Our plant's maintenance team welds short stainless tubes to valve bodies and fittings. Done by hand, the seam varies with the welder, and the inside of the tube oxidises. We need a benchtop rotary TIG welding fixture. It turns the work steadily under a torch that stands still, and feeds argon into the tube's bore while it welds. We will build ten a year for our own weld benches, using general workshop methods and parts we can reorder.

Valve bodies hang off centre, so the drive needs torque in reserve. Work must turn without end in either direction, at a speed set by hand. The weld current has to get from the turning work to a fixed terminal without harming the drive. One person carries the fixture between benches and sets it by hand for each job. It must tolerate heat, some spatter and dry indoor dust. This is a middle-priced tool: cost matters, but less than a repeatable seam.

| Need | Target or limit |
|---|---|
| Build volume | 10 a year |
| Outside diameter of work gripped | 3 to 32 mm |
| Tube bore purged | 4 to 11 mm |
| Work standing out of the grip | up to 60 mm |
| Work mass | 1 kg, centred 50 mm in front of the grip |
| Turning torque | 3 N m lasting, 6 N m peak |
| Speed | up to 10 rpm |
| Weld current | 80 A peak, 45 A mean |
| Torch handle | 20 to 32 mm diameter |
| Torch and lead | 5 N on the holder |
| Torch shift along the work's axis | at least 60 mm |
| Argon | 0.5 bar, 4 mm hose |
| Supply | 24 V DC, 5.5 x 2.1 mm plug, 20 W at most |
| Footprint, torch holder aside | 250 x 250 mm |
| Height without the torch | 180 mm |
| Mass | 5 kg |

## Design

**What the brief asks of the structure**

The work's 10 N acts 50 mm in front of the grip, so it bends the spindle more than it twists it. The 6 N m peak sizes the drive. The 80 A must have its own path, because current that crosses a ball bearing or a gear mesh pits it. At ten a year I use plate, stock profile, machined pieces and prints, with no moulds or dies.

**Decisions**

1. **Two rails on one end plate.** A 203.2 x 101.6 x 12.7 mm aluminium plate carries the drive. Two 25.4 mm T-slot rails, 203.2 mm long, carry the torch and tailstock.
   - A single rail under the spindle loses. Fully open jaws sweep a radius of 46 mm, so the axis would have to stand above 25.4 + 46 = 71 mm.
   - Between two rails the jaws can dip, and the axis sits at 63.5 mm. It is 27 mm off the middle, away from the torch. The open jaws pass the far rail by 16 mm.
   - The cross tie lies under the rails and leaves their tops free. The fixture therefore leans by 1.9°, work and torch together.

2. **Worm drive.** The motor's 0.55 N m can't turn the work directly.
   - Two belt stages would need about 5.5:1 each. With 16-tooth pulleys of 2 mm pitch, that means two 56 mm wheels, and the drive would run back freely.
   - A 30:1 worm set fits a housing 28 mm thick. At an estimated 55 % efficiency, 6 N m asks 6 / (30 x 0.55) = 0.36 N m of the motor, and 3 N m asks 0.18. At 10 rpm the motor turns at 300 rpm.
   - The motor lies across the frame, below the spindle, which keeps the fixture short.

3. **Spindle bearings.** The steel hub runs in two sealed 6805 bearings with centres 17.8 mm apart.
   - The work acts 113.7 mm in front of the front bearing. That gives 10 x 113.7 / 17.8 = 64 N on the rear bearing and 74 N on the front.
   - At peak torque the wheel adds 6 / 0.0227 = 264 N, shared between them. Bearings of this size carry over 2 kN.
   - A wave spring preloads them with 120 N. This exceeds the brush force and the worm's push along the spindle, 24 + 57 = 81 N.

4. **A separate path for the weld current.** A clamp on the work would wind up its cable.
   - Current goes from one brass jaw through a bonding wire to the chuck body, then through the adapter, a bronze drawbar and a copper brush to a lead on the end plate. The wire bypasses the jaw's sliding ways.
   - A phenolic sleeve, cup and washer insulate the drawbar and adapter from the hub. Four 3.5 mm laminate keys carry the torque: 6,000 / (4 x 6.7) = 224 N each, or 23 MPa in shear.
   - A brush on the 79 mm chuck rim would rub at 41 mm/s and lie open to spatter. On the drawbar's end its fastest point moves at 6 mm/s.

5. **Three-jaw scroll chuck.** One hand-turned ring closes all three jaws. Their tips travel from 0.3 to 19 mm off the axis.
   - Three M4 screws hold the chuck on a 19 mm spigot. A threaded nose could come undone in one direction of turning.
   - The brass top jaws are skimmed on their own spindle, which removes the stacked run-out at that diameter; at others it has to be measured.
   - The chuck is blind. Work of about 5 to 20 mm enters some 31 mm before it meets the screw heads. Wider work stops at the chuck's face, 19.5 mm in.

6. **Torch carriage and clamp.** A channel 47.6 mm long slides on three HDPE pads, and shims take up its play. A wing screw locks it.
   - It carries a short T-slot rail, on which a post swivels and tilts the clamp.
   - One jaw is a 120° vee and the other a hook, so any handle from 20 to 32 mm lies on two lines of the vee, and the hook presses it home. A round saddle would fit one diameter only.
   - With the largest handle, a torch balanced in the clamp loads the hinge with up to 5 N x 61 mm = 0.3 N m.
   - The clamp is of PA12, which also insulates the torch from the frame.

7. **Purge tailstock.** A copper cone, 3 to 12.7 mm across, centres the tube's end and passes argon through a 2 mm bore.
   - A PTFE bush insulates it, so current can't leave through the rubbing contact.
   - The bridge slides on the rails and the block slides across the bridge. A 0.5 mm shim, exchanged at assembly, sets the cone's height.

8. **Controls and wiring.** A milled box on the motor flange holds the driver board, speed knob, supply socket and a forward-off-reverse toggle. Its middle position cuts the motor supply.
   - The three board plugs have 2, 4 and 5 ways, so none can be swapped.
   - The motor leads enter through a grommet.
   - The toggle alone won't do as an emergency stop: at 6 N m the open jaws can catch a hand at the rail with 6 / 0.046 = 130 N. A stop box is therefore wired for good into the supply's lead, ahead of the plug. It lies within the welder's reach, clear of the jaws; like the supply, it stands apart and isn't in the model.
     - Its latching red button cuts the 24 V to a two-pole relay. One pole holds the relay in, the other feeds the plug.
     - Releasing the red button doesn't restart the drive. The relay pulls in again only when a separate start button is pressed.

**Making, at ten a year**

- Milled 6061: plate, bridge, tie, housing, motor flange, carriage, tailstock block, riser, control box.
- Sawn and tapped 6063 profile: the rails.
- Turned, then milled where needed: hub, worm shaft, adapter, chuck body, scroll, drawbar, brush, bearing carriers, worm cap, standoffs, thumb screws, insulators, cone and its bush, the clamp's stud, foot and pins.
- Milled: alloy steel master jaws, brass top jaws, HDPE pads.
- Laser-cut: shims, nut bar, lid.
- Coiled: the brush spring. Cut from sheet: the rubber liners. Etched: the driver board.
- Printed in nylon powder: clamp jaws, lever, post, knob, lock ring. The clamp's curved forms need no tooling this way.
- Bought: NEMA 23 stepper, matched worm set, coupling, bearings, spring washers, T-nuts, panel parts, push-button box with stop, start button and relay, gas fitting, screws.

**Assembly and service**

1. Press wheel and bearings on the hub, and fit the insulating keys and cup. Close the hub into the housing between its two carriers.
2. Screw the worm into mesh and set its end play with the threaded cap.
3. Add coupling, flange and motor, then adapter and drawbar.
4. Put guide, spring and brush in the plate. Setting the gearbox on its standoffs loads the brush.
5. Bolt on the chuck through its bore, then fit the control box.
6. Add rails, carriage, tie, torch clamp and tailstock. Centre the cone.
7. Wire the stop box into the supply's lead. With the toggle at forward, press and release the red button: the drive must stop, and stay still until the start button is pressed.

To change the brush, take four screws out of the plate's back and lift the gearbox off with the chuck still on.

**Check against the brief**

| Target | Verdict |
|---|---|
| 10 a year | Met: no dedicated tooling |
| Grip 3 to 32 mm | Met: 0.6 to 38 mm |
| Purged bore 4 to 11 mm | Met: 3 to 12.7 mm |
| 60 mm of free work | Met: 68.7 mm from jaw face to cone tip, bridge flush with the rail ends |
| 1 kg at 50 mm | To be tested: the bearings have ample margin, the jaws' grip is unproven |
| 3 and 6 N m | To be tested: 0.36 N m needed at peak against 0.55 N m holding with both phases at full current, which falls with speed. That current takes 14 + 11.4 + 0.5 = 25.9 W at 6 N m and 10 rpm, the stop box's relay included, over the 20 W limit; sine currents that peak at 1.4 A take 7 + 11.4 + 0.5 = 18.9 W before electronics, but hold only 0.55 / √2 = 0.39 N m. This is under a tenth more than the peak needs, so the worm set's efficiency and the motor's torque at 300 rpm must be measured; if they fall short, a stronger motor is needed |
| 10 rpm | To be tested under load, at 300 motor rpm |
| Endless turning both ways, speed set by hand | Met as drawn: the spindle has no stop; toggle and knob set direction and speed |
| 80 A peak, 45 A mean | To be tested for insulation from the hub and for heating: pulses that fall to zero give √(80 x 45) = 60 A rms, or 60 / 6 = 10 A/mm² in the 6 mm² leads, which must be thicker if they run too hot |
| Handle 20 to 32 mm | Met: the largest needs about 35° of the jaw's 37° |
| 5 N of torch and lead | To be tested: the hinge holds by friction |
| Torch shift 60 mm | Met with the bridge within 16 mm of the rail ends: the carriage alone moves 76 mm when it is flush, and less by as much as it moves in for shorter work; sliding the post along its own rail adds to this |
| Argon, 0.5 bar | Fitting met; flow and seal to be tested |
| 24 V, 20 W | Missed with both phases full: 14 + 5.7 + 0.5 = 20.2 W at 3 N m and 10 rpm, before electronics. The driver must be set to sine currents that peak at 1.4 A, which take 13.2 W, or 18.9 W at 6 N m. What the electronics add must be measured; if the peak then passes 20 W, the buyer must be asked for more |
| 250 x 250 mm | Met: 224 x 210 mm, bridge at its outer end; the stop box lies apart, on the supply's lead |
| 180 mm high | Met: about 160 mm at most |
| 5 kg | Not shown: an estimated 4.5 kg, or 4.8 kg with about 0.3 kg of stop box but without the guard still to be drawn, is too near the limit; to be weighed, and the end plate pocketed if it's over |
| Heat, spatter, dry dust | Not shown: the bearings are sealed, but how hot welding makes the laminate insulators, PTFE bush and PA12 clamp must be measured, and spatter tried on the open scroll |
| Middle price | Not costed: parts and shop hours must be priced before release |

**Trade-offs and open points**

- There is no brake. At 55 % efficiency the worm may creep under off-centre work once the motor is off. This must be measured; if it creeps, the motor needs a brake.
- There is no guard round the jaws yet. This stays open: one that keeps hands out of the gap at the rail must be drawn. The stop box ends the motor's push on a caught hand, but doesn't keep the hand out, so no fixture goes to a weld bench without guard and box. The worm may still hold the jaws against the hand: to free it, set the toggle to the other direction, release the red button and press start.
- Scroll and master jaws are of tempered bar, not hardened further, so they will wear first.
- The cone doesn't turn, so the tube's end rubs on it.
- Long tubes can't pass through the spindle.

design.py (build123d, millimetres) builds the pieces and their assembly, and ends with product, the parts list, where each made piece names the folder of its shop programs. Part 1 of 3:

FILE: design.py
import math

from build123d import *


# Benchtop rotary TIG welding fixture. In the frame, x = 0 is the end plate's inner face and z = 0 the rails' underside.
# Along the spindle, "stations" are distances from that face toward the tailstock.

# ---- Materials that several pieces share
AL, PROFILE, ALLOY, STAINLESS, BRASS = "aluminium 6061-T6", "aluminium 6063-T6", "alloy steel 42CrMo4", "stainless steel 303", "brass C360"
PA12, LAMINATE = "PA12", "phenolic laminate"

# ---- Threads: diameter, pitch, tap drill
M2, M3, M4, M5 = (2, 0.4, 1.6), (3, 0.5, 2.5), (4, 0.7, 3.3), (5, 0.8, 4.2)
UNC = (6.35, 1.27, 5.1)  # 1/4-20
CAP_THREAD = (18, 1, 17)  # M18 x 1
CLEAR = {M2: 2.4, M3: 3.4, M4: 4.5, M5: 5.5, UNC: 6.8}
SINK = {M2: 4.5, M4: 9}  # countersinks
EDGE, CORNER = 0.3, 0.5  # broken edges, and the radius on the corners of plate and bars
LEAD_IN = 0.5
M6_WASHER = (6.4, 12, 1.6)  # ISO 7089, under 1/4 inch heads

# ---- Frame
PLATE_W, PLATE_H, PLATE_T = 203.2, 101.6, 12.7
RAIL, RAIL_L = 25.4, 203.2  # 10-series T-slot profile, 1 x 1 inch
RAIL_Y = (PLATE_W - RAIL) / 2
RAIL_CORNER, RAIL_TAP = 1.6, 16
SLOT_W, SLOT_LIP, SLOT_ROOM, SLOT_SIDE, SLOT_DEEP = 6.5, 2.2, 14.8, 3.7, 8.2
RAIL_LINES, LINE_W, LINE_DEEP = (5.8, 9), 1, 0.4  # grooves that mark the faces
GRID = 12.7  # hole pitch in plate and tie
PLATE_ROWS, RAIL_SCREW_HOLE = 7, 6.4
BAR_W, BAR_T = 25.4, 6.35  # cross tie and bridge
BAR_X = BAR_W / 2 - RAIL_L
TIE_HOLES = 11
TIE_SINK_D, TIE_SINK, TIE_SCREW_L = 12, 4, 9.5  # the heads stay off the bench
BRIDGE_SLOT_L, BRIDGE_SLOT_W = 156, 5
THUMB_HEAD_D, THUMB_HEAD_H, THUMB_NECK_D, THUMB_NECK_H = 19, 5.5, 9.5, 9.5
THUMB_L = 20
THUMB_RIBS, THUMB_KNURL = 60, 0.25
SPACER_D, SPACER_H = 12.7, 6.35
T_NUT_L, T_NUT_W, T_NUT_T, T_NUT_RIB, T_NUT_BEVEL = 16, 11, 5.1, 1.5, 2
LEAN = math.degrees(math.atan(BAR_T / (RAIL_L - BAR_W + PLATE_T)))  # it stands on the plate and on the tie under the rails

# ---- Gearbox, greased for life
AXIS_Y, AXIS_Z = 27, 63.5
STANDOFF_L, STANDOFF_AF = 16, 8
PILOT_D, PILOT_L, PILOT_PLAY, PILOT_ROOM = 6, 2, 0.04, 0.2  # spigots at both ends of the standoffs; two diagonal ones locate the gearbox
CASE_W, CASE_T, CASE_UP, CASE_DOWN, CASE_CORNER = 59, 28, 30, 39.5, 0.8
CASE_AT = STANDOFF_L + CASE_T / 2
CASE_BOLTS = [(x, y) for x in (-25, 25) for y in (26, -17)]
CASE_BORE = 50
LOCK_X, LOCK_Z = 15, 10  # set screws that keep the bearing carriers home; they point at the spindle's axis
LOCK_L, LOCK_GROOVE, LOCK_DRAW = 8, 0.8, 0.15  # each bears on the inner flank of a vee groove
CARRIER_T, CARRIER_SEAT, CARRIER_STEP_D, CARRIER_GRIP = 9, 7, 44.5, 0.06
CARRIER_FLANGE_D, CARRIER_LIP = 52, 1
CARRIER_HOLE, CARRIER_RELIEF, CARRIER_BORE = 26, 0.3, 37.02  # the press fit closes the bore by 0.015
HUB_BEARING = (25, 37, 7)  # 6805, sealed on both sides
WAVE_SPRING, WAVE_H, WAVES = (32, 36.6, 0.5), 1.2, 4
WORM_BEARING = (5, 16, 5)  # 625, sealed on both sides
HUB_GRIP, WORM_GRIP, SEAT_PLAY = 0.01, 0.006, 0.03
HUB_NOSE, HUB_TAIL = 15, -15  # its ends, from the wheel's middle
HUB_BORE, HUB_KEYWAY, HUB_KEYWAY_TO = 8, 2, 5  # takes the drawbar, or a keyed 8 mm shaft in its place
HUB_SEAT_D, HUB_COLLAR_D, WHEEL_GRIP = 27, 28.5, 0.04
HUB_SOCKET_D, HUB_SOCKET, HUB_WELL_D, HUB_WELL = 22, 5, 20, 7  # seats of the front and the rear insulator
WHEEL_KEY, WHEEL_KEY_L, WHEEL_KEY_SUNK = 3, 8, 1.8  # DIN 6885 A
# Worm and wheel are a matched set: a hardened and ground worm in a throated bronze wheel. Their line of contact bears 260 MPa at 3 N m and 360 at 6.
MODULE, WHEEL_TEETH, WHEEL_FACE, WHEEL_OUTSIDE, BACKLASH, PRESSURE_ANGLE = 1.5, 30, 9, 49.4, 0.08, 20
WORM_PITCH_D, WORM_L, WORM_SHANK = 12.7, 20, 8
WORM_PIN_D, WORM_PIN_AT = 1.5, -14  # ISO 8752
HELIX = math.degrees(math.asin(MODULE / WORM_PITCH_D))
WORM_LEAD = math.pi * MODULE / math.cos(math.radians(HELIX))
WORM_D, WORM_ROOT = WORM_PITCH_D + 2 * MODULE, WORM_PITCH_D - 2.5 * MODULE
WHEEL_PITCH_D = WHEEL_TEETH * WORM_LEAD / math.pi
WHEEL_D = WHEEL_PITCH_D + 2 * MODULE
CENTRES = 29
WORM_NEAR, WORM_FAR, WORM_END = 13.5, -18, 26.5  # shoulders and drive end, from under the spindle toward the motor
WORM_FLAT, WORM_FLAT_L = 0.5, 6.5
SHOULDER_D, SHOULDER_T, COUPLING_ROOM = 13, 1, 18
CAP_L, CAP_THREAD_L, CAP_PINS, CAP_PIN_D, PIN_HOLE = 6.5, 4.5, 5.5, 2, 3
COUPLING_D, COUPLING_L, COUPLING_AT, COUPLING_SCREW = 15, 20, 20, 3.5
COUPLING_HUB, COUPLING_RELIEF = 7, 7.5  # both shafts end in its hubs, clear of the beams
KEY_HOLE = 4  # lets a key reach the coupling's set screws
FLANGE_S, FLANGE_T = 57, 17
FLANGE_ROOM, FLANGE_FLOOR, FLANGE_SPIGOT, FLANGE_BORE = 32, 6, 2, 16
FLANGE_BOLTS = [(x, y) for x in (-10.5, 10.5) for y in (-7, 7)]
MOTOR_S, MOTOR_L, MOTOR_HOLES, MOTOR_PILOT, MOTOR_PILOT_H = 56.4, 46, 47.14, 38.1, 1.6  # NEMA 23
MOTOR_SHAFT, MOTOR_SHAFT_L, MOTOR_FLAT, MOTOR_FLAT_L = 6.35, 13.5, 0.5, 10
MOTOR_EAR, MOTOR_CAP, MOTOR_RELIEF = 5, 9, 4.8
MOTOR_AT = CASE_W / 2 + FLANGE_T
MOTOR_BOLTS = [(x * MOTOR_HOLES / 2, y * MOTOR_HOLES / 2) for x in (-1, 1) for y in (-1, 1)]

# ---- Drawbar and brush. Four laminate keys drive the chuck adapter, with 23 MPa of shear at 6 N m. The drawbar only holds it on its seat:
# tightened to 4.5 N m it pulls with 3.5 kN, which is 18 MPa on either insulator, and its spring washer follows their creep.
INSULATOR_T, CUP_L, CUP_GRIP = 2, 5.5, 0.04  # the front insulator is a cup that centres the adapter
CUP_AT = CASE_AT + HUB_NOSE - HUB_SOCKET
INSULATOR_AT = CASE_AT + HUB_TAIL + HUB_WELL - INSULATOR_T
DRIVE_KEY_D, DRIVE_KEY_L, DRIVE_KEY_R, DRIVE_KEY_PLAY = 3.5, 10, 6.7, 0.04
DRIVE_KEYS = [(x * DRIVE_KEY_R / math.sqrt(2), y * DRIVE_KEY_R / math.sqrt(2)) for x in (-1, 1) for y in (-1, 1)]
LARGE_WASHER, SPRING_WASHER, SPRING_WASHER_H = (6.4, 18, 1.6), (6.4, 14, 1.5), 1.8  # ISO 7093, and DIN 6796 pressed down from 2 high
DRAWBAR_L, DRAWBAR_THREAD_L, DRAWBAR_AF, DRAWBAR_HEAD = 35, 14, 12, 4
DRAWBAR_AT = INSULATOR_AT - LARGE_WASHER[2] - SPRING_WASHER_H
ADAPTER_AT = CUP_AT + INSULATOR_T
ADAPTER_AF, ADAPTER_HEX_L = 20, 11.5
REGISTER_D, REGISTER_PLAY, ADAPTER_PILOT_L, ADAPTER_SPIGOT_L = 19, 0.02, 4, 4.5  # the pilot enters the cup, the spigot the chuck
ADAPTER_L = ADAPTER_PILOT_L + ADAPTER_HEX_L + ADAPTER_SPIGOT_L
SLEEVE_L, SLEEVE_BORE = 21.5, 6.5
SLEEVE_AT = (INSULATOR_AT + ADAPTER_AT - SLEEVE_L) / 2
# The copper brush runs in conductive grease on the faced bronze head of the drawbar, with 24 N when new and 18 N when its nose is worn away.
# To change it, the four standoff screws come out of the plate's back, and the gearbox lifts off its spigots with the chuck on.
BRUSH_D, BRUSH_T, BRUSH_FLAT, BRUSH_LUG_Z = 18, 11.5, 7.5, -6.5
BRUSH_NOSE_D, BRUSH_NOSE, GREASE_D, GREASE_DEEP = 11, 3, 3, 2
BRUSH_STEM, BRUSH_STEM_L, BRUSH_PLAY = (14, 10), 9.5, 0.25  # the oval stem keeps it from turning, and slides freely once the guide is pressed in
BRUSH_BORE, BRUSH_BORE_L = 7.8, 9
BRUSH_AT = DRAWBAR_AT - DRAWBAR_HEAD
BRUSH_LIFT = BRUSH_AT - BRUSH_T
GUIDE_D, GUIDE_L, GUIDE_FLOOR, GUIDE_GRIP = 18, 11, 1, 0.06
SPRING_D, SPRING_WIRE, SPRING_COILS, SPRING_FREE = 7.4, 0.8, 7, 22.5
SPRING_L = GUIDE_L - GUIDE_FLOOR + BRUSH_LIFT - (BRUSH_STEM_L - BRUSH_BORE_L)
LUG_W, LUG_T, LUG_L, LUG_TUBE, LUG_BORE, LUG_BARREL = 10, 1.2, 15, 5.6, 3.6, 6  # DIN 46234, 6 mm2
TERMINAL_ROW, TERMINAL_ANGLE = 4, 62
BONDING_WIRE_D, RETURN_LEAD_D, WIRE_D = 4, 5.5, 1

# ---- Chuck. It sits on the adapter's spigot under three screws, so it can't come undone in either direction; its top jaws are skimmed on the spindle.
# Scroll and master jaws are of tempered bar as sold, and not hardened again
CHUCK_D, CHUCK_T, CHUCK_BORE = 79, 12, 20
CHUCK_HUB_D, CHUCK_HUB_L, CHUCK_PLAY = 30, 12.5, 0.04
CHUCK_WEB, CHUCK_WELL, CHUCK_SCREW_R = 4.5, 4, 6.2  # the screws' heads lie in the bore, behind the jaws
CHUCK_AT = ADAPTER_AT + ADAPTER_L + CHUCK_WEB + CHUCK_WELL
CHUCK_RECESS_D, CHUCK_RECESS_HUB, CHUCK_RECESS = 75, 30.1, 2.7
CHUCK_LUG_ANGLE, CHUCK_LUG_SEAT, CHUCK_LUG_Z = 94, 38.5, 7
BAR_HOLE, BAR_HOLE_DEEP = 3.5, 7
SCROLL_T, SCROLL_HOLES, SCROLL_HOLE_ANGLE, SCROLL_RIBS, SCROLL_KNURL = 8.5, 6, 5, 150, 0.3
SCROLL_PITCH, RIB_W, RIB_H, RIB_AT, RIB_ARCS = 5, 2.2, 2.5, 25.5, range(-10, 12)  # the spiral, in arcs of 60 degrees
CLIP_T, CLIP_GROOVE_D, CLIP_GROOVE_W, CLIP_PLAY = 1.5, 28.6, 1.6, 0.1  # DIN 471, 30 mm
JAW_W, JAW_L, JAW_H, JAW_LAND, JAW_PLAY = 8, 27, 16, 1, 0.06
JAW_OPEN = 7  # from the axis to the jaws' tips
JAW_SCREWS, JAW_SINK_D, JAW_SINK = (7.5, 20), 6.4, 4.5
JAW_MID = sum(JAW_SCREWS) / 2
JAW_LUG_Z = 6.5
TENON_W, TENON_H, TENON_PLAY = 4, 1.5, 0.1
MASTER_TOP = 15.5
MASTER_BASE, MASTER_SET_BACK = RIB_H + 0.1, 1
WAY_W, WAY_Z, WAY_H = 12, 5, 3
TOOTH_FIRST, TOOTH_T, TOOTH_TIP, TOOTH_COUNT, TOOTH_CONVEX, TOOTH_CONCAVE = 6, 2.3, 0.3, 4, 17, 37
JAW_ANGLES = (0, 120, 240)

# ---- Carriage
CARRIAGE_X, CARRIAGE_L, CARRIAGE_CORNER = -82.3, 47.6, 0.8
CARRIAGE_WALL, CARRIAGE_TOP, CARRIAGE_SKIRT = 4.5, 23.5, 11.5  # from the rail's centre
CARRIAGE_FLANGE_T, CARRIAGE_FLANGE_TOP = 5.7, 39.5
PAD_T, PAD_W, PAD_TONGUE_W, PAD_SCREWS = 2.2, 20, 6.3, 12.7
PAD_TONGUE_H, TOP_SCREW_SUNK = 7.3, 0.7
SHIM_T = 0.3  # changed for a thicker or thinner one to take up the play
PAD_GAP = T_NUT_L + 0.4  # the brake's T-nut lies between the tongues
CARRIAGE_IN = RAIL / 2 + PAD_T + SHIM_T
CARRIAGE_OUT = CARRIAGE_IN + CARRIAGE_WALL
TORCH_RAIL_L, TORCH_RAIL_H, TORCH_RAIL_SCREW_Z = 101.6, 12.7, 8  # 10-series profile, 1 x 1/2 inch
TORCH_RAIL_CORES, TORCH_RAIL_CORE_D = (9, 3.2), 3.2
TORCH_RAIL_Y = CARRIAGE_OUT - CARRIAGE_FLANGE_T - RAIL / 2
WING_SPAN, WING_H, WING_L, WING_ANGLE = 25, 12, 15.9, 38

# ---- Torch clamp: u along the hinge, w along the torch, v up from the hinge
SWIVEL_X, TILT = -76.5, 30
RING_D, RING_H, RING_RIBS, RING_RIM, RING_DISH_D = 28, 7, 36, (3.6, 8.6), 23
JAM_NUT_AF, JAM_NUT_H, STUD_L, STUD_SUNK = 11.1, 4, 25.4, 6.6
# The ring's nut presses a foot on the rail, and the foot is keyed to the stud: 0.6 N m on the ring give 440 N, which hold the post to 0.8 N m.
SWIVEL_FOOT_D, SWIVEL_FOOT_T = 23, RING_H - JAM_NUT_H
STUD_AF, STUD_PLAY, SWIVEL_FOOT_RELIEF = 4.5, 0.08, (17, 0.3)  # it bears on its rim only
POST_Z, POST_D, POST_COLLAR, POST_NECK = 8, 21, 4, 16
HINGE_Z, KNUCKLE_D, KNUCKLE_W, FORK_W = 25.5, 17, 9.5, 17.5
KNUCKLE_PLAY = 0.2  # the knuckle turns freely in the fork until the knob draws its ears shut
KNOB_D, KNOB_L, KNOB_RIBS = 19, 14, 30
HINGE_BOLT_L, HINGE_BOLT_SUNK, INSERT_D, INSERT_L = 25, 2, 6, 8
CLAMP_W, CLAMP_LEG_W, CLAMP_BASE, CLAMP_EDGE = 31, 25, 14.5, 2.2
CLAMP_BACK = [(-14, CLAMP_BASE), (-18.3, 28), (-21, 44), (-21.8, 56), (-20.8, 68.5)]
CLAMP_TIP = [(-16.5, 73), (-11.7, 69.5)]
SADDLE, SADDLE_R, SADDLE_END = (9.6, 63), 22, 235
VEE_AT, VEE_HALF, VEE_R, VEE_LEG = 208, 30, 6, 8  # between its rims the saddle is a vee, in which handles of 20 to 32 lie on two lines
CLAMP_CHEEK = [(4, 38.3), (17, 30.5), (19, 26.5), (17.3, 22.8), (8.5, CLAMP_BASE)]
CLAMP_POCKET = [(-3, 50), (-3, 30), (1, 16.5), (8.5, 16.5), (8.5, 12), (25, 12), (25, 50)]
PIVOT, PIVOT_D, PIVOT_HOLE, PIVOT_BOSS, LEG_PLAY = (9.7, 23.2), 3, 3.2, 6, 0.2
RIVET_HEAD_D, RIVET_HEAD_H = 5.3, 1.8
HOOK, HOOK_R, HOOK_OUT, HOOK_ARC = (-6.5, 55.3), 13, 19.5, (-32, 104)
HOOK_LEG = [(1, 38), (1.2, 44.5)]
HOOK_TAPER = (48, 56)
LINER_T, LINER_W, HOOK_LINER = 2, 25, (-20, 100)
LINER_RIB, LINER_GROOVE = 1.5, 0.25
BARREL, BARREL_D = (7.5, 42), 9
ROD_SLOPE, ROD_L, ROD_OUT, ROD_WAY = 20, 65, 24, 6
CLAMP_OPEN, ROD_TURNS, ROD_DIP, ACORN_ROOM = 37, 16, 9.5, 9  # a 32 mm handle takes 35 degrees and 14.6 turns; the rod dips as the jaw opens
CAM_SEAT, CAM_WASHER_D, CAM_WASHER_T = 27.5, 18, 1.2
CAM_R, CAM_THROW, CAM_W, CAM_SLOT, CAM_TWIST = 8.4, 0.9, 18, 5, -45
CAM_PAST = 8  # the shut lever stands past centre
CAM_AT = CAM_SEAT + CAM_WASHER_T + CAM_R + CAM_THROW
LEVER_BACK, LEVER_FRONT, LEVER_TIP_W = [(-1.5, -14), (9.5, -29)], [(11.5, -28), (5.3, -14), (5.8, -8.5)], 11
PRINT_PLAY = 0.3

# ---- Tailstock
RISER_L, RISER_W, RISER_T = 52, 18, 4.25
BLOCK_SHIM_T = 0.5  # changed for a thicker or thinner one to bring the cone to the spindle's height
RISER_TONGUE_L, RISER_TONGUE_H = 28, 3
BLOCK_L, BLOCK_T, BLOCK_FOOT, BLOCK_W, BLOCK_H, BLOCK_ROOT = 47, 14, 7, 23, 45, 1.6
BLOCK_BORE, BLOCK_SLIT, BLOCK_BOLTS, BLOCK_SCREW_Z = 19, 1, 19, 40.5
BLOCK_SINK_D, BLOCK_SINK = 7, 3.5
BLOCK_Z = RISER_T + BLOCK_SHIM_T
BLOCK_AXIS = AXIS_Z - RAIL - BAR_T - BLOCK_Z
NUT_BAR_L, NUT_BAR_W, NUT_BAR_T = 48, 12, 6
BUSH_L, BUSH_OUT, BUSH_FLANGE_D = 7, 1.5, 21  # the flange takes the work's thrust, and the bridge springs as the work grows
CONE_D, CONE_BODY, CONE_TIP_D = 12.7, 6.5, 3
CONE_STEM_D, CONE_PASSAGE, CONE_PORT = 8, 2, 5
CONE_GRIP, CONE_RIBS, CONE_KNURL = 0.08, 24, 0.25  # the block squeezes the bush into the stem's knurl
CONE_L = CONE_BODY + (CONE_D - CONE_TIP_D) / 2
FOOT_SCREW_D, FOOT_SCREW_H, FOOT_SCREW_L = 6.5, 13, 25

# ---- Control box
BOX_W, BOX_L, BOX_H, BOX_CORNER, BOX_Y = 35, 57, 28.3, 1.5, -47.5
BOX_WALL, BOX_FLOOR, BOX_POST, BOX_INNER_R = 2, 2.5, 3, 3.2
BOX_TONGUE_W, BOX_TONGUE_L, BOX_TONGUE_SCREWS = 24, 13, [(-7, 36.5), (7, 36.5)]
BOX_LEAD_HOLE, BOX_LEAD_D = (0, -22.4), 5
GROMMET_BORE, GROMMET_D, GROMMET_LIP = 3.2, 7.5, 1.2
LID_T, LID_RIM = 2, 0.9
LID_SCREWS = [(x, y) for x in (-13.4, 13.4) for y in (-24.4, 24.4)]
POT, TOGGLE, SOCKET = (-7, 4.7), (6, 4.7), (-6.2, -10)
POT_BUSH, TOGGLE_BUSH, SOCKET_BUSH, PANEL_NUT_H = (7, 0.75), (5, 0.5), (8, 0.75), 1.6
BOARD_W, BOARD_FROM, BOARD_TO, BOARD_T, BOARD_NOTCH = 30, -18.5, 25.7, 1.6, (9.6, 20.6)
BOARD_SCREWS, BOARD_BOSS_H = [(11.5, -15), (-11.5, 17)], 3.5
BOARD_Z = BOX_FLOOR + BOARD_BOSS_H
MOTOR_PLUG, SUPPLY_PLUG, PANEL_PLUG, PLUG_PITCH, PLUG_H = (0, -15.3), (11.8, -7), (0, 22.3), 2, 8  # JST PH
MOTOR_WAYS, SUPPLY_WAYS, PANEL_WAYS = 4, 2, 5  # no two plugs are alike, so their leads can't be swapped

UP = (Align.CENTER, Align.CENTER, Align.MIN)
DOWN = (Align.CENTER, Align.CENTER, Align.MAX)
OUT = (Align.MIN, Align.CENTER, Align.MIN)
CUT = Mode.SUBTRACT


# ---- Features that many pieces share
def polar(r, angle, centre=(0, 0)):
    return centre[0] + r * math.cos(math.radians(angle)), centre[1] + r * math.sin(math.radians(angle))


def facing(origin, way):
    """A place on a face whose outward normal is way."""
    return Plane(origin, z_dir=way).location


def drilled(d, depth):
    """A blind hole with its drill point, down from the current locations."""
    Cylinder(d / 2, depth, align=DOWN, mode=CUT)
    with Locations((0, 0, -depth)):
        Cone(0, d / 2, 0.3 * d, align=DOWN, mode=CUT)


def drill_depth(thread, depth):
    return depth + 3 * thread[1]


def tapped(thread, depth):
    """A blind thread, drilled three pitches deeper."""
    Cylinder(thread[0] / 2, depth, align=DOWN, mode=CUT)
    drilled(thread[2], drill_depth(thread, depth))


def half_section(points):
    """The face that is revolved about z, from (radius, z) corners."""
    with BuildSketch(Plane.XZ) as section:
        with BuildLine():
            Polyline(*points, close=True)
        make_face()
    return section.sketch


def ribs(d, count, deep):
    """The vee grooves of a straight knurl round a diameter."""
    with BuildSketch() as grooves:
        with PolarLocations(d / 2, count):
            Rectangle(deep * math.sqrt(2), deep * math.sqrt(2), rotation=45)
    return grooves.sketch


def hexagon(af, rotation=0):
    with BuildSketch() as flats:
        RegularPolygon(af / 2, 6, major_radius=False, rotation=rotation)
    return flats.sketch


# ---- Frame
PLATE_RAILS = [(x, GRID) for x in (-RAIL_Y, RAIL_Y)]
PLATE_CLEAR = [(x, GRID * row) for x in (-RAIL_Y, RAIL_Y) for row in range(3, PLATE_ROWS + 1, 2)]
PLATE_TAPPED = [(x, GRID * row) for x in (-RAIL_Y, RAIL_Y) for row in range(2, PLATE_ROWS + 1, 2)]
PLATE_AXIS = (-AXIS_Y, AXIS_Z)
PLATE_BOLTS = [(PLATE_AXIS[0] + x, PLATE_AXIS[1] + y) for x, y in CASE_BOLTS]
PLATE_SINK_D, PLATE_SINK = 8, 4.5
PLATE_HOLES = [(PLATE_RAILS, RAIL_SCREW_HOLE), (PLATE_CLEAR, CLEAR[UNC]), (PLATE_TAPPED, UNC[0])]
PILOT_SEATS, PILOT_SEAT = [PILOT_D, PILOT_D + PILOT_ROOM, PILOT_D + PILOT_ROOM, PILOT_D], PILOT_L + 0.3


def make_end_plate():
    with BuildPart() as plate:
        with BuildSketch():
            RectangleRounded(PLATE_W, PLATE_H, CORNER, align=(Align.CENTER, Align.MIN))
        extrude(amount=-PLATE_T)
        chamfer(plate.faces().sort_by(Axis.Z)[-1].edges(), EDGE)
        for points, d in PLATE_HOLES:
            with Locations(*points):
                CounterSinkHole(d / 2, d / 2 + LEAD_IN, counter_sink_angle=90)
        for point, d in zip(PLATE_BOLTS, PILOT_SEATS):
            with Locations(point):
                Cylinder(d / 2, PILOT_SEAT, align=DOWN, mode=CUT)
        with Locations(*[facing((x, y, -PLATE_T), (0, 0, -1)) for x, y in PLATE_BOLTS]):
            CounterBoreHole(CLEAR[M4] / 2, PLATE_SINK_D / 2, PLATE_SINK)
        chamfer(plate.faces().sort_by(Axis.Z)[0].edges(), EDGE)
        with Locations(PLATE_AXIS):
            Cylinder(GUIDE_D / 2, GUIDE_L, align=DOWN, mode=CUT)  # seat of the brush guide
            Cone(GUIDE_D / 2 - LEAD_IN, GUIDE_D / 2, LEAD_IN, align=DOWN, mode=CUT)
    return plate.part


def slot_and_lines():
    """What is taken out of one face of a rail: the T-slot and the grooves beside it. The face lies on y = 0."""
    floor = SLOT_ROOM / 2 - (SLOT_DEEP - SLOT_SIDE)
    side = [(SLOT_W / 2, 1), (SLOT_W / 2, -SLOT_LIP), (SLOT_ROOM / 2, -SLOT_LIP), (SLOT_ROOM / 2, -SLOT_SIDE), (floor, -SLOT_DEEP)]
    with BuildSketch() as slot:
        Polygon(*[(-x, y) for x, y in side], *side[::-1], align=None)
        with Locations(*[(way * x, 0) for x in RAIL_LINES for way in (-1, 1)]):
            Polygon((-LINE_W / 2, 0), (0, -LINE_DEEP), (LINE_W / 2, 0), align=None)
    return slot.sketch


def main_rail_section():
    with BuildSketch() as section:
        RectangleRounded(RAIL, RAIL, RAIL_CORNER)
        with Locations(*[Rot(0, 0, a) * Pos(0, RAIL / 2) for a in range(0, 360, 90)]):
            add(slot_and_lines(), mode=CUT)
        Circle(UNC[2] / 2, mode=CUT)
    return section.sketch


def make_main_rail():
    with BuildPart() as rail:
        extrude(main_rail_section(), amount=RAIL_L, dir=(0, 0, 1))
        Cylinder(UNC[0] / 2, RAIL_TAP, align=UP, mode=CUT)
    return rail.part


BAR_ENDS = [(-RAIL_Y, 0), (RAIL_Y, 0)]
TIE_ROW = [(GRID * (k - TIE_HOLES // 2), 0) for k in range(TIE_HOLES)]


def make_cross_tie():
    with BuildPart() as tie:
        with BuildSketch():
            RectangleRounded(PLATE_W, BAR_W, CORNER)
        extrude(amount=-BAR_T)
        with Locations(*TIE_ROW):
            Hole(CLEAR[UNC] / 2)
        with Locations(*BAR_ENDS):
            CounterBoreHole(CLEAR[UNC] / 2, TIE_SINK_D / 2, TIE_SINK)
        faces = tie.faces().sort_by(Axis.Z)
        chamfer(faces[0].edges() + faces[-1].edges(), EDGE)
    return tie.part


def make_bridge():
    with BuildPart() as bridge:
        with BuildSketch():
            RectangleRounded(PLATE_W, BAR_W, CORNER)
            SlotOverall(BRIDGE_SLOT_L, BRIDGE_SLOT_W, mode=CUT)
        extrude(amount=-BAR_T)
        with Locations(*BAR_ENDS):
            Hole(CLEAR[UNC] / 2)
        chamfer(bridge.faces().filter_by(Axis.Z).edges(), EDGE)
    return bridge.part


THUMB_TOP = THUMB_NECK_H + THUMB_HEAD_H
THUMB_SHANK = [(UNC[0] / 2 - 1, -THUMB_L), (UNC[0] / 2, 1 - THUMB_L), (UNC[0] / 2, 0), (THUMB_NECK_D / 2, 0), (THUMB_NECK_D / 2, THUMB_NECK_H),
               (THUMB_HEAD_D / 2 - 0.8, THUMB_NECK_H), (THUMB_HEAD_D / 2, THUMB_NECK_H + 0.8), (THUMB_HEAD_D / 2, THUMB_TOP - 0.8), (THUMB_HEAD_D / 2 - 0.8, THUMB_TOP)]


def make_thumb_screw():
    with BuildPart() as screw:
        revolve(half_section([(0, -THUMB_L), *THUMB_SHANK, (0, THUMB_TOP)]))
        extrude(Pos(0, 0, THUMB_NECK_H) * ribs(THUMB_HEAD_D, THUMB_RIBS, THUMB_KNURL), amount=THUMB_HEAD_H, mode=CUT)
    return screw.part


# ---- Gearbox. The housing's z is the spindle, its x points to the motor, its y up.
CAP_SEAT = WORM_FAR - WORM_BEARING[2]
WORM_SHOULDER = WORM_NEAR + WORM_BEARING[2]
FLANGE_TAP = 7
COUPLING_SCREWS = (COUPLING_AT + COUPLING_SCREW, COUPLING_AT + COUPLING_L - COUPLING_SCREW)
CASE_RECESS_D = CARRIER_FLANGE_D + 0.5
LOCK_ANGLE, LOCK_FACE, LOCK_FACE_D = math.degrees(math.atan2(CASE_UP, LOCK_X)), math.hypot(LOCK_X, CASE_UP) - 1, 3.5
STANDOFF_TAP = 9.5
PILOT_R = (PILOT_D - PILOT_PLAY) / 2


def on_rim(r, angle, z):
    """A place on a round rim: z points outward, x along the rim, clockwise."""
    return Plane((*polar(r, angle), z), x_dir=(*polar(1, angle - 90), 0), z_dir=(*polar(1, angle), 0)).location


def make_standoff():
    with BuildPart() as standoff:
        extrude(hexagon(STANDOFF_AF), amount=STANDOFF_L)
        with Locations(facing((0, 0, -PILOT_L), (0, 0, -1)), (0, 0, STANDOFF_L + PILOT_L)):
            Cylinder(PILOT_R, PILOT_L, align=DOWN)
            Cylinder(M4[0] / 2, STANDOFF_TAP, align=DOWN, mode=CUT)
        chamfer([e for end in (0, -1) for e in standoff.edges().group_by(Axis.Z)[end] if e.radius > M4[0] / 2 + EDGE], EDGE)
        Hole(M4[2] / 2)
    return standoff.part


def make_gearbox_housing():
    half, room = CASE_W / 2, COUPLING_ROOM / 2
    worm_bore = [(0, -half), (CAP_THREAD[0] / 2, -half), (CAP_THREAD[0] / 2, CAP_THREAD_L + 0.5 - half), (CAP_THREAD[2] / 2, CAP_THREAD_L + 0.5 - half),
                 (CAP_THREAD[2] / 2, CAP_SEAT + 0.5), (WORM_BEARING[1] / 2, CAP_SEAT + 0.5), (WORM_BEARING[1] / 2, WORM_SHOULDER), (SHOULDER_D / 2, WORM_SHOULDER),
                 (SHOULDER_D / 2, WORM_SHOULDER + SHOULDER_T), (room, WORM_SHOULDER + SHOULDER_T), (room, half - EDGE), (room + EDGE, half), (0, half)]
    with BuildPart() as housing:
        with BuildSketch():
            with Locations((0, -CASE_DOWN)):
                RectangleRounded(CASE_W, CASE_UP + CASE_DOWN, CASE_CORNER, align=(Align.CENTER, Align.MIN))
        extrude(amount=CASE_T / 2, both=True)
        chamfer(housing.faces().filter_by(Axis.Z).edges(), EDGE)
        with Locations(*[facing((0, 0, side * CASE_T / 2), (0, 0, side)) for side in (-1, 1)]):
            CounterBoreHole(CASE_BORE / 2, CASE_RECESS_D / 2, CARRIER_LIP)
        chamfer([e for e in housing.edges().filter_by(GeomType.CIRCLE) if abs(e.radius - CASE_BORE / 2) < 0.1], EDGE)
        revolve(Pos(0, -CENTRES) * Rot(0, 90, 0) * half_section(worm_bore), Axis((0, -CENTRES, 0), (1, 0, 0)), mode=CUT)
        with Locations(*CASE_BOLTS):
            Hole(CLEAR[M4] / 2)
        for (x, y), d in zip(CASE_BOLTS, PILOT_SEATS):
            with Locations((x, y, -CASE_T / 2)):
                Cylinder(d / 2, PILOT_SEAT, align=UP, mode=CUT)
        with Locations(*[on_rim(0, LOCK_ANGLE, z) for z in (-LOCK_Z, LOCK_Z)]):
            Cylinder(M3[0] / 2, CASE_W, align=UP, mode=CUT)
            with Locations((0, 0, LOCK_FACE)):
                Cylinder(LOCK_FACE_D / 2, CASE_W, align=UP, mode=CUT)  # spot face
        with Locations(*[facing((half, y - CENTRES, z), (1, 0, 0)) for z, y in FLANGE_BOLTS]):
            tapped(M3, FLANGE_TAP)
        with Locations(facing((COUPLING_SCREWS[0], -CASE_DOWN, 0), (0, -1, 0))):
            Cylinder(KEY_HOLE / 2, CASE_DOWN - CENTRES, align=DOWN, mode=CUT)
    return housing.part


CARRIER_R = (CASE_BORE + CARRIER_GRIP) / 2
CARRIER_GROOVE_AT = LOCK_Z + LOCK_DRAW - CASE_T / 2
CARRIER_OUTSIDE = [(CARRIER_STEP_D / 2, -CARRIER_T), (CARRIER_STEP_D / 2, -CARRIER_SEAT), (CARRIER_R - EDGE, -CARRIER_SEAT), (CARRIER_R, EDGE - CARRIER_SEAT), (CARRIER_R, -CARRIER_LIP),
                   (CARRIER_FLANGE_D / 2, -CARRIER_LIP), (CARRIER_FLANGE_D / 2, -EDGE), (CARRIER_FLANGE_D / 2 - EDGE, 0)]
CARRIER_INSIDE = [(CARRIER_BORE / 2 + LEAD_IN, -CARRIER_T), (CARRIER_BORE / 2, LEAD_IN - CARRIER_T), (CARRIER_BORE / 2, -CARRIER_LIP), (WAVE_SPRING[0] / 2, -CARRIER_LIP),
                  (WAVE_SPRING[0] / 2 - CARRIER_RELIEF, CARRIER_RELIEF - CARRIER_LIP), (CARRIER_HOLE / 2, CARRIER_RELIEF - CARRIER_LIP), (CARRIER_HOLE / 2, 0)]


def make_bearing_carrier():
    with BuildPart() as carrier:
        revolve(half_section(CARRIER_OUTSIDE + CARRIER_INSIDE[::-1]))
        with BuildSketch(Plane.XZ):
            with Locations((CARRIER_R, CARRIER_GROOVE_AT)):
                RegularPolygon(LOCK_GROOVE, 4)
        revolve(mode=CUT)
    return carrier.part


HUB_JOURNAL_R, HUB_SEAT_R = (HUB_BEARING[0] + HUB_GRIP) / 2, (HUB_SEAT_D + WHEEL_GRIP) / 2
HUB_REAR_SHOULDER = CARRIER_LIP + HUB_BEARING[2] - CASE_T / 2
HUB_FRONT_SHOULDER = -HUB_REAR_SHOULDER - WAVE_H
HUB_FRONT = [(HUB_JOURNAL_R - EDGE, HUB_NOSE), (HUB_JOURNAL_R, HUB_NOSE - EDGE), (HUB_JOURNAL_R, HUB_FRONT_SHOULDER), (HUB_SEAT_R - EDGE, HUB_FRONT_SHOULDER),
             (HUB_SEAT_R, HUB_FRONT_SHOULDER - EDGE), (HUB_SEAT_R, -WHEEL_FACE / 2), (HUB_COLLAR_D / 2, -WHEEL_FACE / 2)]
HUB_REAR = [(HUB_JOURNAL_R - LEAD_IN, HUB_TAIL), (HUB_JOURNAL_R, HUB_TAIL + LEAD_IN), (HUB_JOURNAL_R, HUB_REAR_SHOULDER), (HUB_COLLAR_D / 2, HUB_REAR_SHOULDER)]
HUB_FRONT_SEAT = [(HUB_SOCKET_D / 2 + EDGE, HUB_NOSE), (HUB_SOCKET_D / 2, HUB_NOSE - EDGE), (HUB_SOCKET_D / 2, HUB_NOSE - HUB_SOCKET), (HUB_BORE / 2, HUB_NOSE - HUB_SOCKET)]
HUB_REAR_SEAT = [(HUB_WELL_D / 2 + LEAD_IN, HUB_TAIL), (HUB_WELL_D / 2, HUB_TAIL + LEAD_IN), (HUB_WELL_D / 2, HUB_TAIL + HUB_WELL), (HUB_BORE / 2, HUB_TAIL + HUB_WELL)]
DRIVE_KEY_IN = (DRIVE_KEY_L - INSULATOR_T) / 2
DRIVE_KEY_HOLE = DRIVE_KEY_IN + 0.2
WHEEL_KEY_R = HUB_SEAT_D / 2 - WHEEL_KEY_SUNK
WHEEL_KEYWAY_TO = WHEEL_KEY_R + WHEEL_KEY + 0.2


def make_output_hub():
    with BuildPart() as hub:
        revolve(half_section([*HUB_FRONT_SEAT[::-1], *HUB_FRONT, *HUB_REAR[::-1], *HUB_REAR_SEAT]))
        Box(HUB_KEYWAY_TO, HUB_KEYWAY, 2 * HUB_NOSE, align=(Align.MAX, Align.CENTER, Align.CENTER), mode=CUT)
        with BuildSketch(Plane.YZ.offset(WHEEL_KEY_R)):
            SlotOverall(WHEEL_KEY_L, WHEEL_KEY, rotation=90)
        extrude(amount=WHEEL_KEY, mode=CUT)
        with Locations(*[(x, y, HUB_NOSE - HUB_SOCKET) for x, y in DRIVE_KEYS]):
            drilled(DRIVE_KEY_D, DRIVE_KEY_HOLE)
    return hub.part


WORM_JOURNAL_R = (WORM_BEARING[0] + WORM_GRIP) / 2
WORM_DRIVE_END = [(WORM_JOURNAL_R - EDGE, WORM_END), (WORM_JOURNAL_R, WORM_END - EDGE), (WORM_JOURNAL_R, WORM_NEAR), (WORM_SHANK / 2, WORM_NEAR)]
WORM_FREE_END = [(WORM_JOURNAL_R - EDGE, CAP_SEAT), (WORM_JOURNAL_R, CAP_SEAT + EDGE), (WORM_JOURNAL_R, WORM_L / 2), (WORM_SHANK / 2, WORM_L / 2)]


def make_worm_shaft():
    with BuildPart() as shaft:
        revolve(half_section([(0, WORM_END), *WORM_DRIVE_END, *WORM_FREE_END[::-1], (0, CAP_SEAT)]))
        with Locations((0, WORM_FLAT - WORM_JOURNAL_R, WORM_END)):
            Box(WORM_SHANK, WORM_SHANK, WORM_FLAT_L, align=(Align.CENTER, Align.MAX, Align.MAX), mode=CUT)
        with Locations(facing((0, 0, WORM_PIN_AT), (0, 1, 0))):
            Hole(WORM_PIN_D / 2)
    return shaft.part


CAP_NOSE_R, CAP_RECESS_D, CAP_RECESS = WORM_BEARING[1] / 2 - 0.2, 13, 0.8  # it bears on the outer ring only
CAP_OUTSIDE = [(CAP_NOSE_R, 0), (CAP_NOSE_R, CAP_THREAD_L - CAP_L), (CAP_THREAD[0] / 2 - 0.7, CAP_THREAD_L - CAP_L), (CAP_THREAD[0] / 2, CAP_THREAD_L - CAP_L - 0.7), (CAP_THREAD[0] / 2, -CAP_L)]
CAP_HOLES = [(-CAP_PINS, 0), (CAP_PINS, 0)]


def make_worm_cap():
    with BuildPart() as cap:
        revolve(half_section([(0, -CAP_RECESS), (CAP_RECESS_D / 2, -CAP_RECESS), (CAP_RECESS_D / 2, 0), *CAP_OUTSIDE, (0, -CAP_L)]))
        with Locations(*[facing((x, y, -CAP_L), (0, 0, -1)) for x, y in CAP_HOLES]):
            drilled(CAP_PIN_D, PIN_HOLE)  # for a pin spanner
    return cap.part


MOTOR_TAP, BOX_TAP = 8, 7
FLANGE_PILOT, FLANGE_PILOT_H = MOTOR_PILOT + 0.05, MOTOR_PILOT_H + 0.4  # seat of the NEMA 23 pilot
FLANGE_BOX_HOLES = [(x, AXIS_Y - CASE_W / 2 - BOX_Y - y) for x, y in BOX_TONGUE_SCREWS]


def make_motor_flange():
    with BuildPart() as flange:
        Box(FLANGE_S, FLANGE_S, FLANGE_T, align=UP)
        Cylinder((COUPLING_ROOM - SEAT_PLAY) / 2, FLANGE_SPIGOT, align=DOWN)
        chamfer(flange.edges().group_by(Axis.Z)[0], EDGE)
        with Locations((0, 0, FLANGE_T)):
            Cylinder(FLANGE_PILOT / 2, FLANGE_PILOT_H, align=DOWN, mode=CUT)
            Cone(FLANGE_PILOT / 2, FLANGE_PILOT / 2 + LEAD_IN, LEAD_IN, align=DOWN, mode=CUT)
            CounterBoreHole(FLANGE_BORE / 2, FLANGE_ROOM / 2, FLANGE_T - FLANGE_FLOOR)
            with Locations(*FLANGE_BOLTS):
                Hole(CLEAR[M3] / 2)
            with Locations(*MOTOR_BOLTS):
                tapped(M4, MOTOR_TAP)
        with Locations(*[facing((x, FLANGE_S / 2, z), (0, 1, 0)) for x, z in FLANGE_BOX_HOLES]):
            tapped(M3, BOX_TAP)
        with Locations(facing((0, -FLANGE_S / 2, COUPLING_SCREWS[1] - CASE_W / 2), (0, -1, 0))):
            Cylinder(KEY_HOLE / 2, FLANGE_S / 2, align=DOWN, mode=CUT)
    return flange.part


# ---- Drawbar insulation, adapter and brush
SLEEVE_R = (HUB_BORE - SEAT_PLAY) / 2
SLEEVE_OUTSIDE = [(SLEEVE_R - EDGE, SLEEVE_L), (SLEEVE_R, SLEEVE_L - EDGE), (SLEEVE_R, EDGE), (SLEEVE_R - EDGE, 0)]


def make_insulating_sleeve():
    with BuildPart() as sleeve:
        revolve(half_section([(SLEEVE_BORE / 2, SLEEVE_L), *SLEEVE_OUTSIDE, (SLEEVE_BORE / 2, 0)]))
    return sleeve.part


INSULATOR_D, INSULATOR_HOLE, CUP_KEY_HOLE = HUB_WELL_D - 0.5, HUB_BORE + 0.2, DRIVE_KEY_D + 0.1
CUP_R = (HUB_SOCKET_D + CUP_GRIP) / 2
CUP_OUTSIDE = [(CUP_R - LEAD_IN, 0), (CUP_R, LEAD_IN), (CUP_R, CUP_L)]
CUP_INSIDE = [(REGISTER_D / 2 + EDGE, CUP_L), (REGISTER_D / 2, CUP_L - EDGE), (REGISTER_D / 2, INSULATOR_T), (INSULATOR_HOLE / 2, INSULATOR_T)]


def make_front_insulating_washer():
    with BuildPart() as washer:
        revolve(half_section([(INSULATOR_HOLE / 2, 0), *CUP_OUTSIDE, *CUP_INSIDE]))
        with Locations(*DRIVE_KEYS):
            Hole(CUP_KEY_HOLE / 2)
    return washer.part


def make_rear_insulating_washer():
    return ring(INSULATOR_HOLE, INSULATOR_D, INSULATOR_T)


DRIVE_KEY_SHANK_R = (DRIVE_KEY_D - DRIVE_KEY_PLAY) / 2


def make_insulating_key():
    with BuildPart() as key:
        Cylinder(DRIVE_KEY_SHANK_R, DRIVE_KEY_L, align=UP)
        chamfer(key.edges().filter_by(GeomType.CIRCLE), EDGE)
    return key.part


def corners_of(af):
    return af / math.cos(math.radians(30))


DRAWBAR_SHANK = [(UNC[0] / 2 - 1, DRAWBAR_L), (UNC[0] / 2, DRAWBAR_L - 1), (UNC[0] / 2, 0)]
DRAWBAR_BEVEL = [(DRAWBAR_AF / 2 - 0.2, -DRAWBAR_HEAD), (DRAWBAR_AF / 2 + 1.3, 1 - DRAWBAR_HEAD)]


def make_drawbar():
    with BuildPart() as bar:
        extrude(hexagon(DRAWBAR_AF), amount=-DRAWBAR_HEAD)
        revolve(half_section([*DRAWBAR_BEVEL, (DRAWBAR_BEVEL[1][0], -DRAWBAR_HEAD)]), mode=CUT)
        revolve(half_section([(0, DRAWBAR_L), *DRAWBAR_SHANK, (0, 0)]))
    return bar.part


REGISTER_R = (REGISTER_D - REGISTER_PLAY) / 2
ADAPTER_TAP, CHUCK_SCREW_TAP = 12, 9
ADAPTER_PILOT = [(REGISTER_R - LEAD_IN, 0), (REGISTER_R, LEAD_IN), (REGISTER_R, ADAPTER_PILOT_L)]
ADAPTER_SPIGOT = [(REGISTER_R - LEAD_IN, ADAPTER_L), (REGISTER_R, ADAPTER_L - LEAD_IN), (REGISTER_R, ADAPTER_L - ADAPTER_SPIGOT_L)]
CHUCK_BAR_ANGLES = [a + 60 for a in JAW_ANGLES]
CHUCK_SCREWS = [polar(CHUCK_SCREW_R, a) for a in CHUCK_BAR_ANGLES]


def make_chuck_adapter():
    with BuildPart() as adapter:
        extrude(Pos(0, 0, ADAPTER_PILOT_L) * hexagon(ADAPTER_AF), amount=ADAPTER_HEX_L)
        revolve(half_section([(0, 0), *ADAPTER_PILOT, *ADAPTER_SPIGOT[::-1], (0, ADAPTER_L)]))
        with Locations(facing((0, 0, 0), (0, 0, -1))):
            tapped(UNC, ADAPTER_TAP)
            with Locations(*DRIVE_KEYS):
                drilled(DRIVE_KEY_D, DRIVE_KEY_HOLE)
        with Locations(*[(x, y, ADAPTER_L) for x, y in CHUCK_SCREWS]):
            tapped(M4, CHUCK_SCREW_TAP)
    return adapter.part


BRUSH_END = -BRUSH_T - BRUSH_STEM_L
BRUSH_FRONT = [(BRUSH_NOSE_D / 2, 0), (BRUSH_NOSE_D / 2, -BRUSH_NOSE), (BRUSH_D / 2, -BRUSH_NOSE)]
LUG_TAP = 8


def brush_stem():
    with BuildSketch() as stem:
        SlotOverall(*[size - BRUSH_PLAY for size in BRUSH_STEM])
    return stem.sketch


def make_brush():
    with BuildPart() as brush:
        revolve(half_section([(0, 0), *BRUSH_FRONT, (BRUSH_D / 2, -BRUSH_T), (0, -BRUSH_T)]))
        extrude(Pos(0, 0, BRUSH_END) * brush_stem(), amount=BRUSH_STEM_L)
        chamfer(brush.edges().group_by(Axis.Z)[0], EDGE)
        drilled(GREASE_D, GREASE_DEEP)  # holds a store of grease
        with Locations((0, 0, BRUSH_END)):
            Cylinder(BRUSH_BORE / 2, BRUSH_BORE_L, align=UP, mode=CUT)
        with Locations(facing((0, BRUSH_FLAT, BRUSH_LUG_Z), (0, 1, 0))):
            Box(BRUSH_D, BRUSH_D, BRUSH_D, align=UP, mode=CUT)  # seat of the lug
            tapped(M5, LUG_TAP)
    return brush.part


GUIDE_R = (GUIDE_D + GUIDE_GRIP) / 2
GUIDE_OUTSIDE = [(GUIDE_R - LEAD_IN, -GUIDE_L), (GUIDE_R, LEAD_IN - GUIDE_L), (GUIDE_R, 0)]


def make_brush_guide():
    with BuildPart() as guide:
        revolve(half_section([(0, -GUIDE_L), *GUIDE_OUTSIDE, (0, 0)]))
        with BuildSketch():
            SlotOverall(*BRUSH_STEM)
        extrude(amount=GUIDE_FLOOR - GUIDE_L, mode=CUT)
    return guide.part


def make_brush_spring():
    return ring(SPRING_D - 2 * SPRING_WIRE, SPRING_D, SPRING_L)


# ---- Chuck. z = 0 is where the scroll bears on the body; the wired jaw lies on +x.
CHUCK_HUB_R = (CHUCK_HUB_D - CHUCK_PLAY) / 2
CLIP_AT = -SCROLL_T - CLIP_PLAY
CHUCK_BACK = [(CHUCK_HUB_R - LEAD_IN, -CHUCK_HUB_L), (CHUCK_HUB_R, LEAD_IN - CHUCK_HUB_L), (CHUCK_HUB_R, 0), (CHUCK_D / 2 - EDGE, 0), (CHUCK_D / 2, EDGE)]
CHUCK_FRONT = [(CHUCK_D / 2 - 0.8, CHUCK_T), (CHUCK_D / 2, CHUCK_T - 0.8)]
CHUCK_SEAT = -CHUCK_WELL - CHUCK_WEB
CHUCK_REGISTER = [(REGISTER_D / 2 + LEAD_IN, -CHUCK_HUB_L), (REGISTER_D / 2, LEAD_IN - CHUCK_HUB_L), (REGISTER_D / 2, CHUCK_SEAT)]
CHUCK_LUG_L = 30


def make_chuck_body():
    with BuildPart() as body:
        revolve(half_section([(0, CHUCK_SEAT), *CHUCK_REGISTER[::-1], *CHUCK_BACK, *CHUCK_FRONT[::-1], (CHUCK_BORE / 2, CHUCK_T), (CHUCK_BORE / 2, -CHUCK_WELL), (0, -CHUCK_WELL)]))
        with Locations(*CHUCK_SCREWS):
            Hole(CLEAR[M4] / 2)
        with BuildSketch(Plane.XY.offset(CLIP_AT)):
            Circle(CHUCK_HUB_D)
            Circle(CLIP_GROOVE_D / 2, mode=CUT)
        extrude(amount=-CLIP_GROOVE_W, mode=CUT)
        with BuildSketch():
            Circle(CHUCK_RECESS_D / 2)
            Circle(CHUCK_RECESS_HUB / 2, mode=CUT)
        extrude(amount=CHUCK_RECESS, mode=CUT)  # room for the spiral
        with PolarLocations(0, len(JAW_ANGLES)):
            Box(CHUCK_D, JAW_W, CHUCK_T, align=OUT, mode=CUT)
            with Locations((0, 0, WAY_Z)):
                Box(CHUCK_D, WAY_W, WAY_H, align=OUT, mode=CUT)
        with Locations(*[on_rim(CHUCK_D / 2, a, CHUCK_T / 2) for a in CHUCK_BAR_ANGLES]):
            drilled(BAR_HOLE, BAR_HOLE_DEEP)
        with Locations(on_rim(CHUCK_LUG_SEAT, CHUCK_LUG_ANGLE, CHUCK_LUG_Z)):
            Box(CHUCK_LUG_L, 2 * CHUCK_T, CHUCK_T, align=UP, mode=CUT)  # seat of the lug
            tapped(M5, LUG_TAP)
    return body.part

def spiral_arcs():
    """The middle line of the scroll's rib: centre, radius and first angle of each arc."""
    rise = SCROLL_PITCH / 6
    return [(polar(rise, 60 * k + 120), RIB_AT + rise * (k + 0.5), 60 * k) for k in RIB_ARCS]


def spiral_rib():
    arcs, half = spiral_arcs(), RIB_W / 2
    with BuildSketch() as rib:
        with BuildLine():
            for centre, r, a in arcs:
                CenterArc(centre, r - half, a, 60)
                CenterArc(centre, r + half, a, 60)
            (c0, r0, a0), (c1, r1, a1) = arcs[0], arcs[-1]
            CenterArc(polar(r0, a0, c0), half, a0 + 180, 180)
            CenterArc(polar(r1, a1 + 60, c1), half, a1 + 60, 180)
        make_face()
    return rib.sketch


SCROLL_HOLE_ANGLES = [SCROLL_HOLE_ANGLE + 360 * k / SCROLL_HOLES for k in range(SCROLL_HOLES)]


def make_scroll():
    with BuildPart() as scroll:
        Cylinder(CHUCK_D / 2, SCROLL_T, align=DOWN)
        Hole(CHUCK_HUB_D / 2)
        chamfer([e for e in scroll.edges().filter_by(GeomType.CIRCLE) if e.radius < CHUCK_HUB_D or e.arc_center.Z < 0], LEAD_IN)
        extrude(ribs(CHUCK_D, SCROLL_RIBS, SCROLL_KNURL), amount=-SCROLL_T, mode=CUT)
        extrude(spiral_rib(), amount=RIB_H, dir=(0, 0, 1))
        with Locations(*[on_rim(CHUCK_D / 2, a, -SCROLL_T / 2) for a in SCROLL_HOLE_ANGLES]):
            drilled(BAR_HOLE, BAR_HOLE_DEEP)
    return scroll.part


def jaw_outline(width, tip=0):
    """A jaw seen from the front: its 120 degree point lies at x = tip."""
    nose = tip + (width - JAW_LAND) / 2 * math.tan(math.radians(30))
    with BuildSketch() as outline:
        Polygon((tip, -JAW_LAND / 2), (nose, -width / 2), (JAW_L, -width / 2), (JAW_L, width / 2), (nose, width / 2), (tip, JAW_LAND / 2), align=None)
    return outline.sketch


def jaw_teeth(number):
    """Each jaw's teeth stand a third of a pitch further out than the last one's."""
    aside = SCROLL_PITCH / (2 * math.pi)
    with BuildSketch() as teeth:
        for k in range(TOOTH_COUNT):
            middle = TOOTH_FIRST + SCROLL_PITCH * (k + number / 3)
            with BuildSketch(mode=Mode.PRIVATE) as tooth:
                with Locations((middle + TOOTH_T / 2 - TOOTH_CONVEX, aside)):
                    Circle(TOOTH_CONVEX)
                with Locations((middle - TOOTH_T / 2 - TOOTH_CONCAVE, aside)):
                    Circle(TOOTH_CONCAVE, mode=CUT)
                Rectangle(2 * JAW_L, JAW_W - JAW_PLAY, mode=Mode.INTERSECT)
            add(tooth.sketch)
    return teeth.sketch


MASTER_TAP, WING_W, MORTISE_H = 6.5, WAY_W - 0.6, TENON_H + 0.3


def master_jaw(number):
    with BuildPart() as jaw:
        extrude(Pos(0, 0, MASTER_BASE) * jaw_outline(JAW_W - JAW_PLAY, MASTER_SET_BACK), amount=MASTER_TOP - MASTER_BASE)
        extrude(Pos(0, 0, WAY_Z + JAW_PLAY / 2) * jaw_outline(WING_W, MASTER_SET_BACK), amount=WAY_H - JAW_PLAY)
        extrude(Pos(0, 0, TOOTH_TIP) * jaw_teeth(number), amount=MASTER_BASE - TOOTH_TIP, dir=(0, 0, 1))
        with Locations((JAW_MID, 0, MASTER_TOP)):
            Box(TENON_W, WAY_W, MORTISE_H, align=DOWN, mode=CUT)
        with Locations(*[(x, 0, MASTER_TOP) for x in JAW_SCREWS]):
            tapped(M3, MASTER_TAP)
    return jaw.part


def make_first_master_jaw():
    return master_jaw(0)


def make_second_master_jaw():
    return master_jaw(1)


def make_third_master_jaw():
    return master_jaw(2)


def make_top_jaw():
    with BuildPart() as jaw:
        extrude(jaw_outline(JAW_W), amount=JAW_H)
        with Locations((JAW_MID, 0)):
            Box(TENON_W - TENON_PLAY, JAW_W, TENON_H, align=DOWN)
        with Locations(*[(x, 0, JAW_H) for x in JAW_SCREWS]):
            CounterBoreHole(CLEAR[M3] / 2, JAW_SINK_D / 2, JAW_SINK)
    return jaw.part


def make_wired_top_jaw():
    with BuildPart() as jaw:
        add(make_top_jaw())
        with Locations(facing((JAW_MID, 0, JAW_LUG_Z), (0, 1, 0))):
            Hole(M5[0] / 2)
    return jaw.part


# ---- Carriage. Its x is the rail's centre line; the flange stands on +y.
PAD_HOLES = (-PAD_SCREWS, PAD_SCREWS)
CARRIAGE_SECTION = [(-CARRIAGE_OUT, -CARRIAGE_SKIRT), (-CARRIAGE_IN, -CARRIAGE_SKIRT), (-CARRIAGE_IN, CARRIAGE_IN), (CARRIAGE_IN, CARRIAGE_IN), (CARRIAGE_IN, -CARRIAGE_SKIRT),
                    (CARRIAGE_OUT, -CARRIAGE_SKIRT), (CARRIAGE_OUT, CARRIAGE_FLANGE_TOP), (CARRIAGE_OUT - CARRIAGE_FLANGE_T, CARRIAGE_FLANGE_TOP),
                    (CARRIAGE_OUT - CARRIAGE_FLANGE_T, CARRIAGE_TOP), (-CARRIAGE_OUT, CARRIAGE_TOP)]


def carriage_section():
    with BuildSketch() as section:
        Polygon(*CARRIAGE_SECTION, align=None)
        fillet([v for v in section.vertices() if abs(v.X) > CARRIAGE_OUT - 0.1 or v.Y > CARRIAGE_FLANGE_TOP - 0.1], CARRIAGE_CORNER)
    return section.sketch


def make_carriage():
    with BuildPart() as carriage:
        extrude(Plane.YZ * carriage_section(), amount=CARRIAGE_L / 2, both=True)
        with Locations(*[facing((x, way * CARRIAGE_OUT, 0), (0, way, 0)) for x in PAD_HOLES for way in (-1, 1)]):
            CounterSinkHole(CLEAR[M4] / 2, SINK[M4] / 2, CARRIAGE_IN, 90)
        with Locations(*[(x, 0, CARRIAGE_TOP) for x in PAD_HOLES]):
            CounterSinkHole(CLEAR[M4] / 2, SINK[M4] / 2 + TOP_SCREW_SUNK, CARRIAGE_IN, 90)
        with Locations(facing((0, 0, 0), (0, 1, 0))):
            Hole(CLEAR[UNC] / 2)  # the wing screw fits on either side
        with Locations(*[facing((x, CARRIAGE_OUT, CARRIAGE_TOP + TORCH_RAIL_SCREW_Z), (0, 1, 0)) for x in PAD_HOLES]):
            Hole(CLEAR[M5] / 2, CARRIAGE_IN)
    return carriage.part


def make_slide_pad():
    with BuildPart() as pad:
        Box(CARRIAGE_L, PAD_W, PAD_T, align=DOWN)
        with BuildSketch(Plane.XY.offset(-PAD_T)):
            Rectangle(CARRIAGE_L, PAD_TONGUE_W)
            Rectangle(PAD_GAP, PAD_W, mode=CUT)
        extrude(amount=-PAD_TONGUE_H)
        Hole(CLEAR[UNC] / 2)
        with Locations(*[(x, 0) for x in PAD_HOLES]):
            Hole(M4[0] / 2)
    return pad.part


def shim_outline():
    with BuildSketch() as outline:
        RectangleRounded(CARRIAGE_L, PAD_W, 1)
        Circle(CLEAR[UNC] / 2, mode=CUT)
        with Locations(*[(x, 0) for x in PAD_HOLES]):
            Circle(CLEAR[M4] / 2, mode=CUT)
    return outline.sketch


def make_pad_shim():
    with BuildPart() as shim:
        extrude(shim_outline(), amount=SHIM_T)
    return shim.part


TORCH_RAIL_HOLES = [CARRIAGE_L / 2 + x for x in PAD_HOLES]


def torch_rail_section():
    with BuildSketch() as section:
        RectangleRounded(RAIL, TORCH_RAIL_H, RAIL_CORNER / 2, align=(Align.CENTER, Align.MIN))
        with Locations((0, TORCH_RAIL_H)):
            add(slot_and_lines(), mode=CUT)
        with Locations(*[(way * TORCH_RAIL_CORES[0], TORCH_RAIL_CORES[1]) for way in (-1, 1)]):
            Circle(TORCH_RAIL_CORE_D / 2, mode=CUT)
    return section.sketch
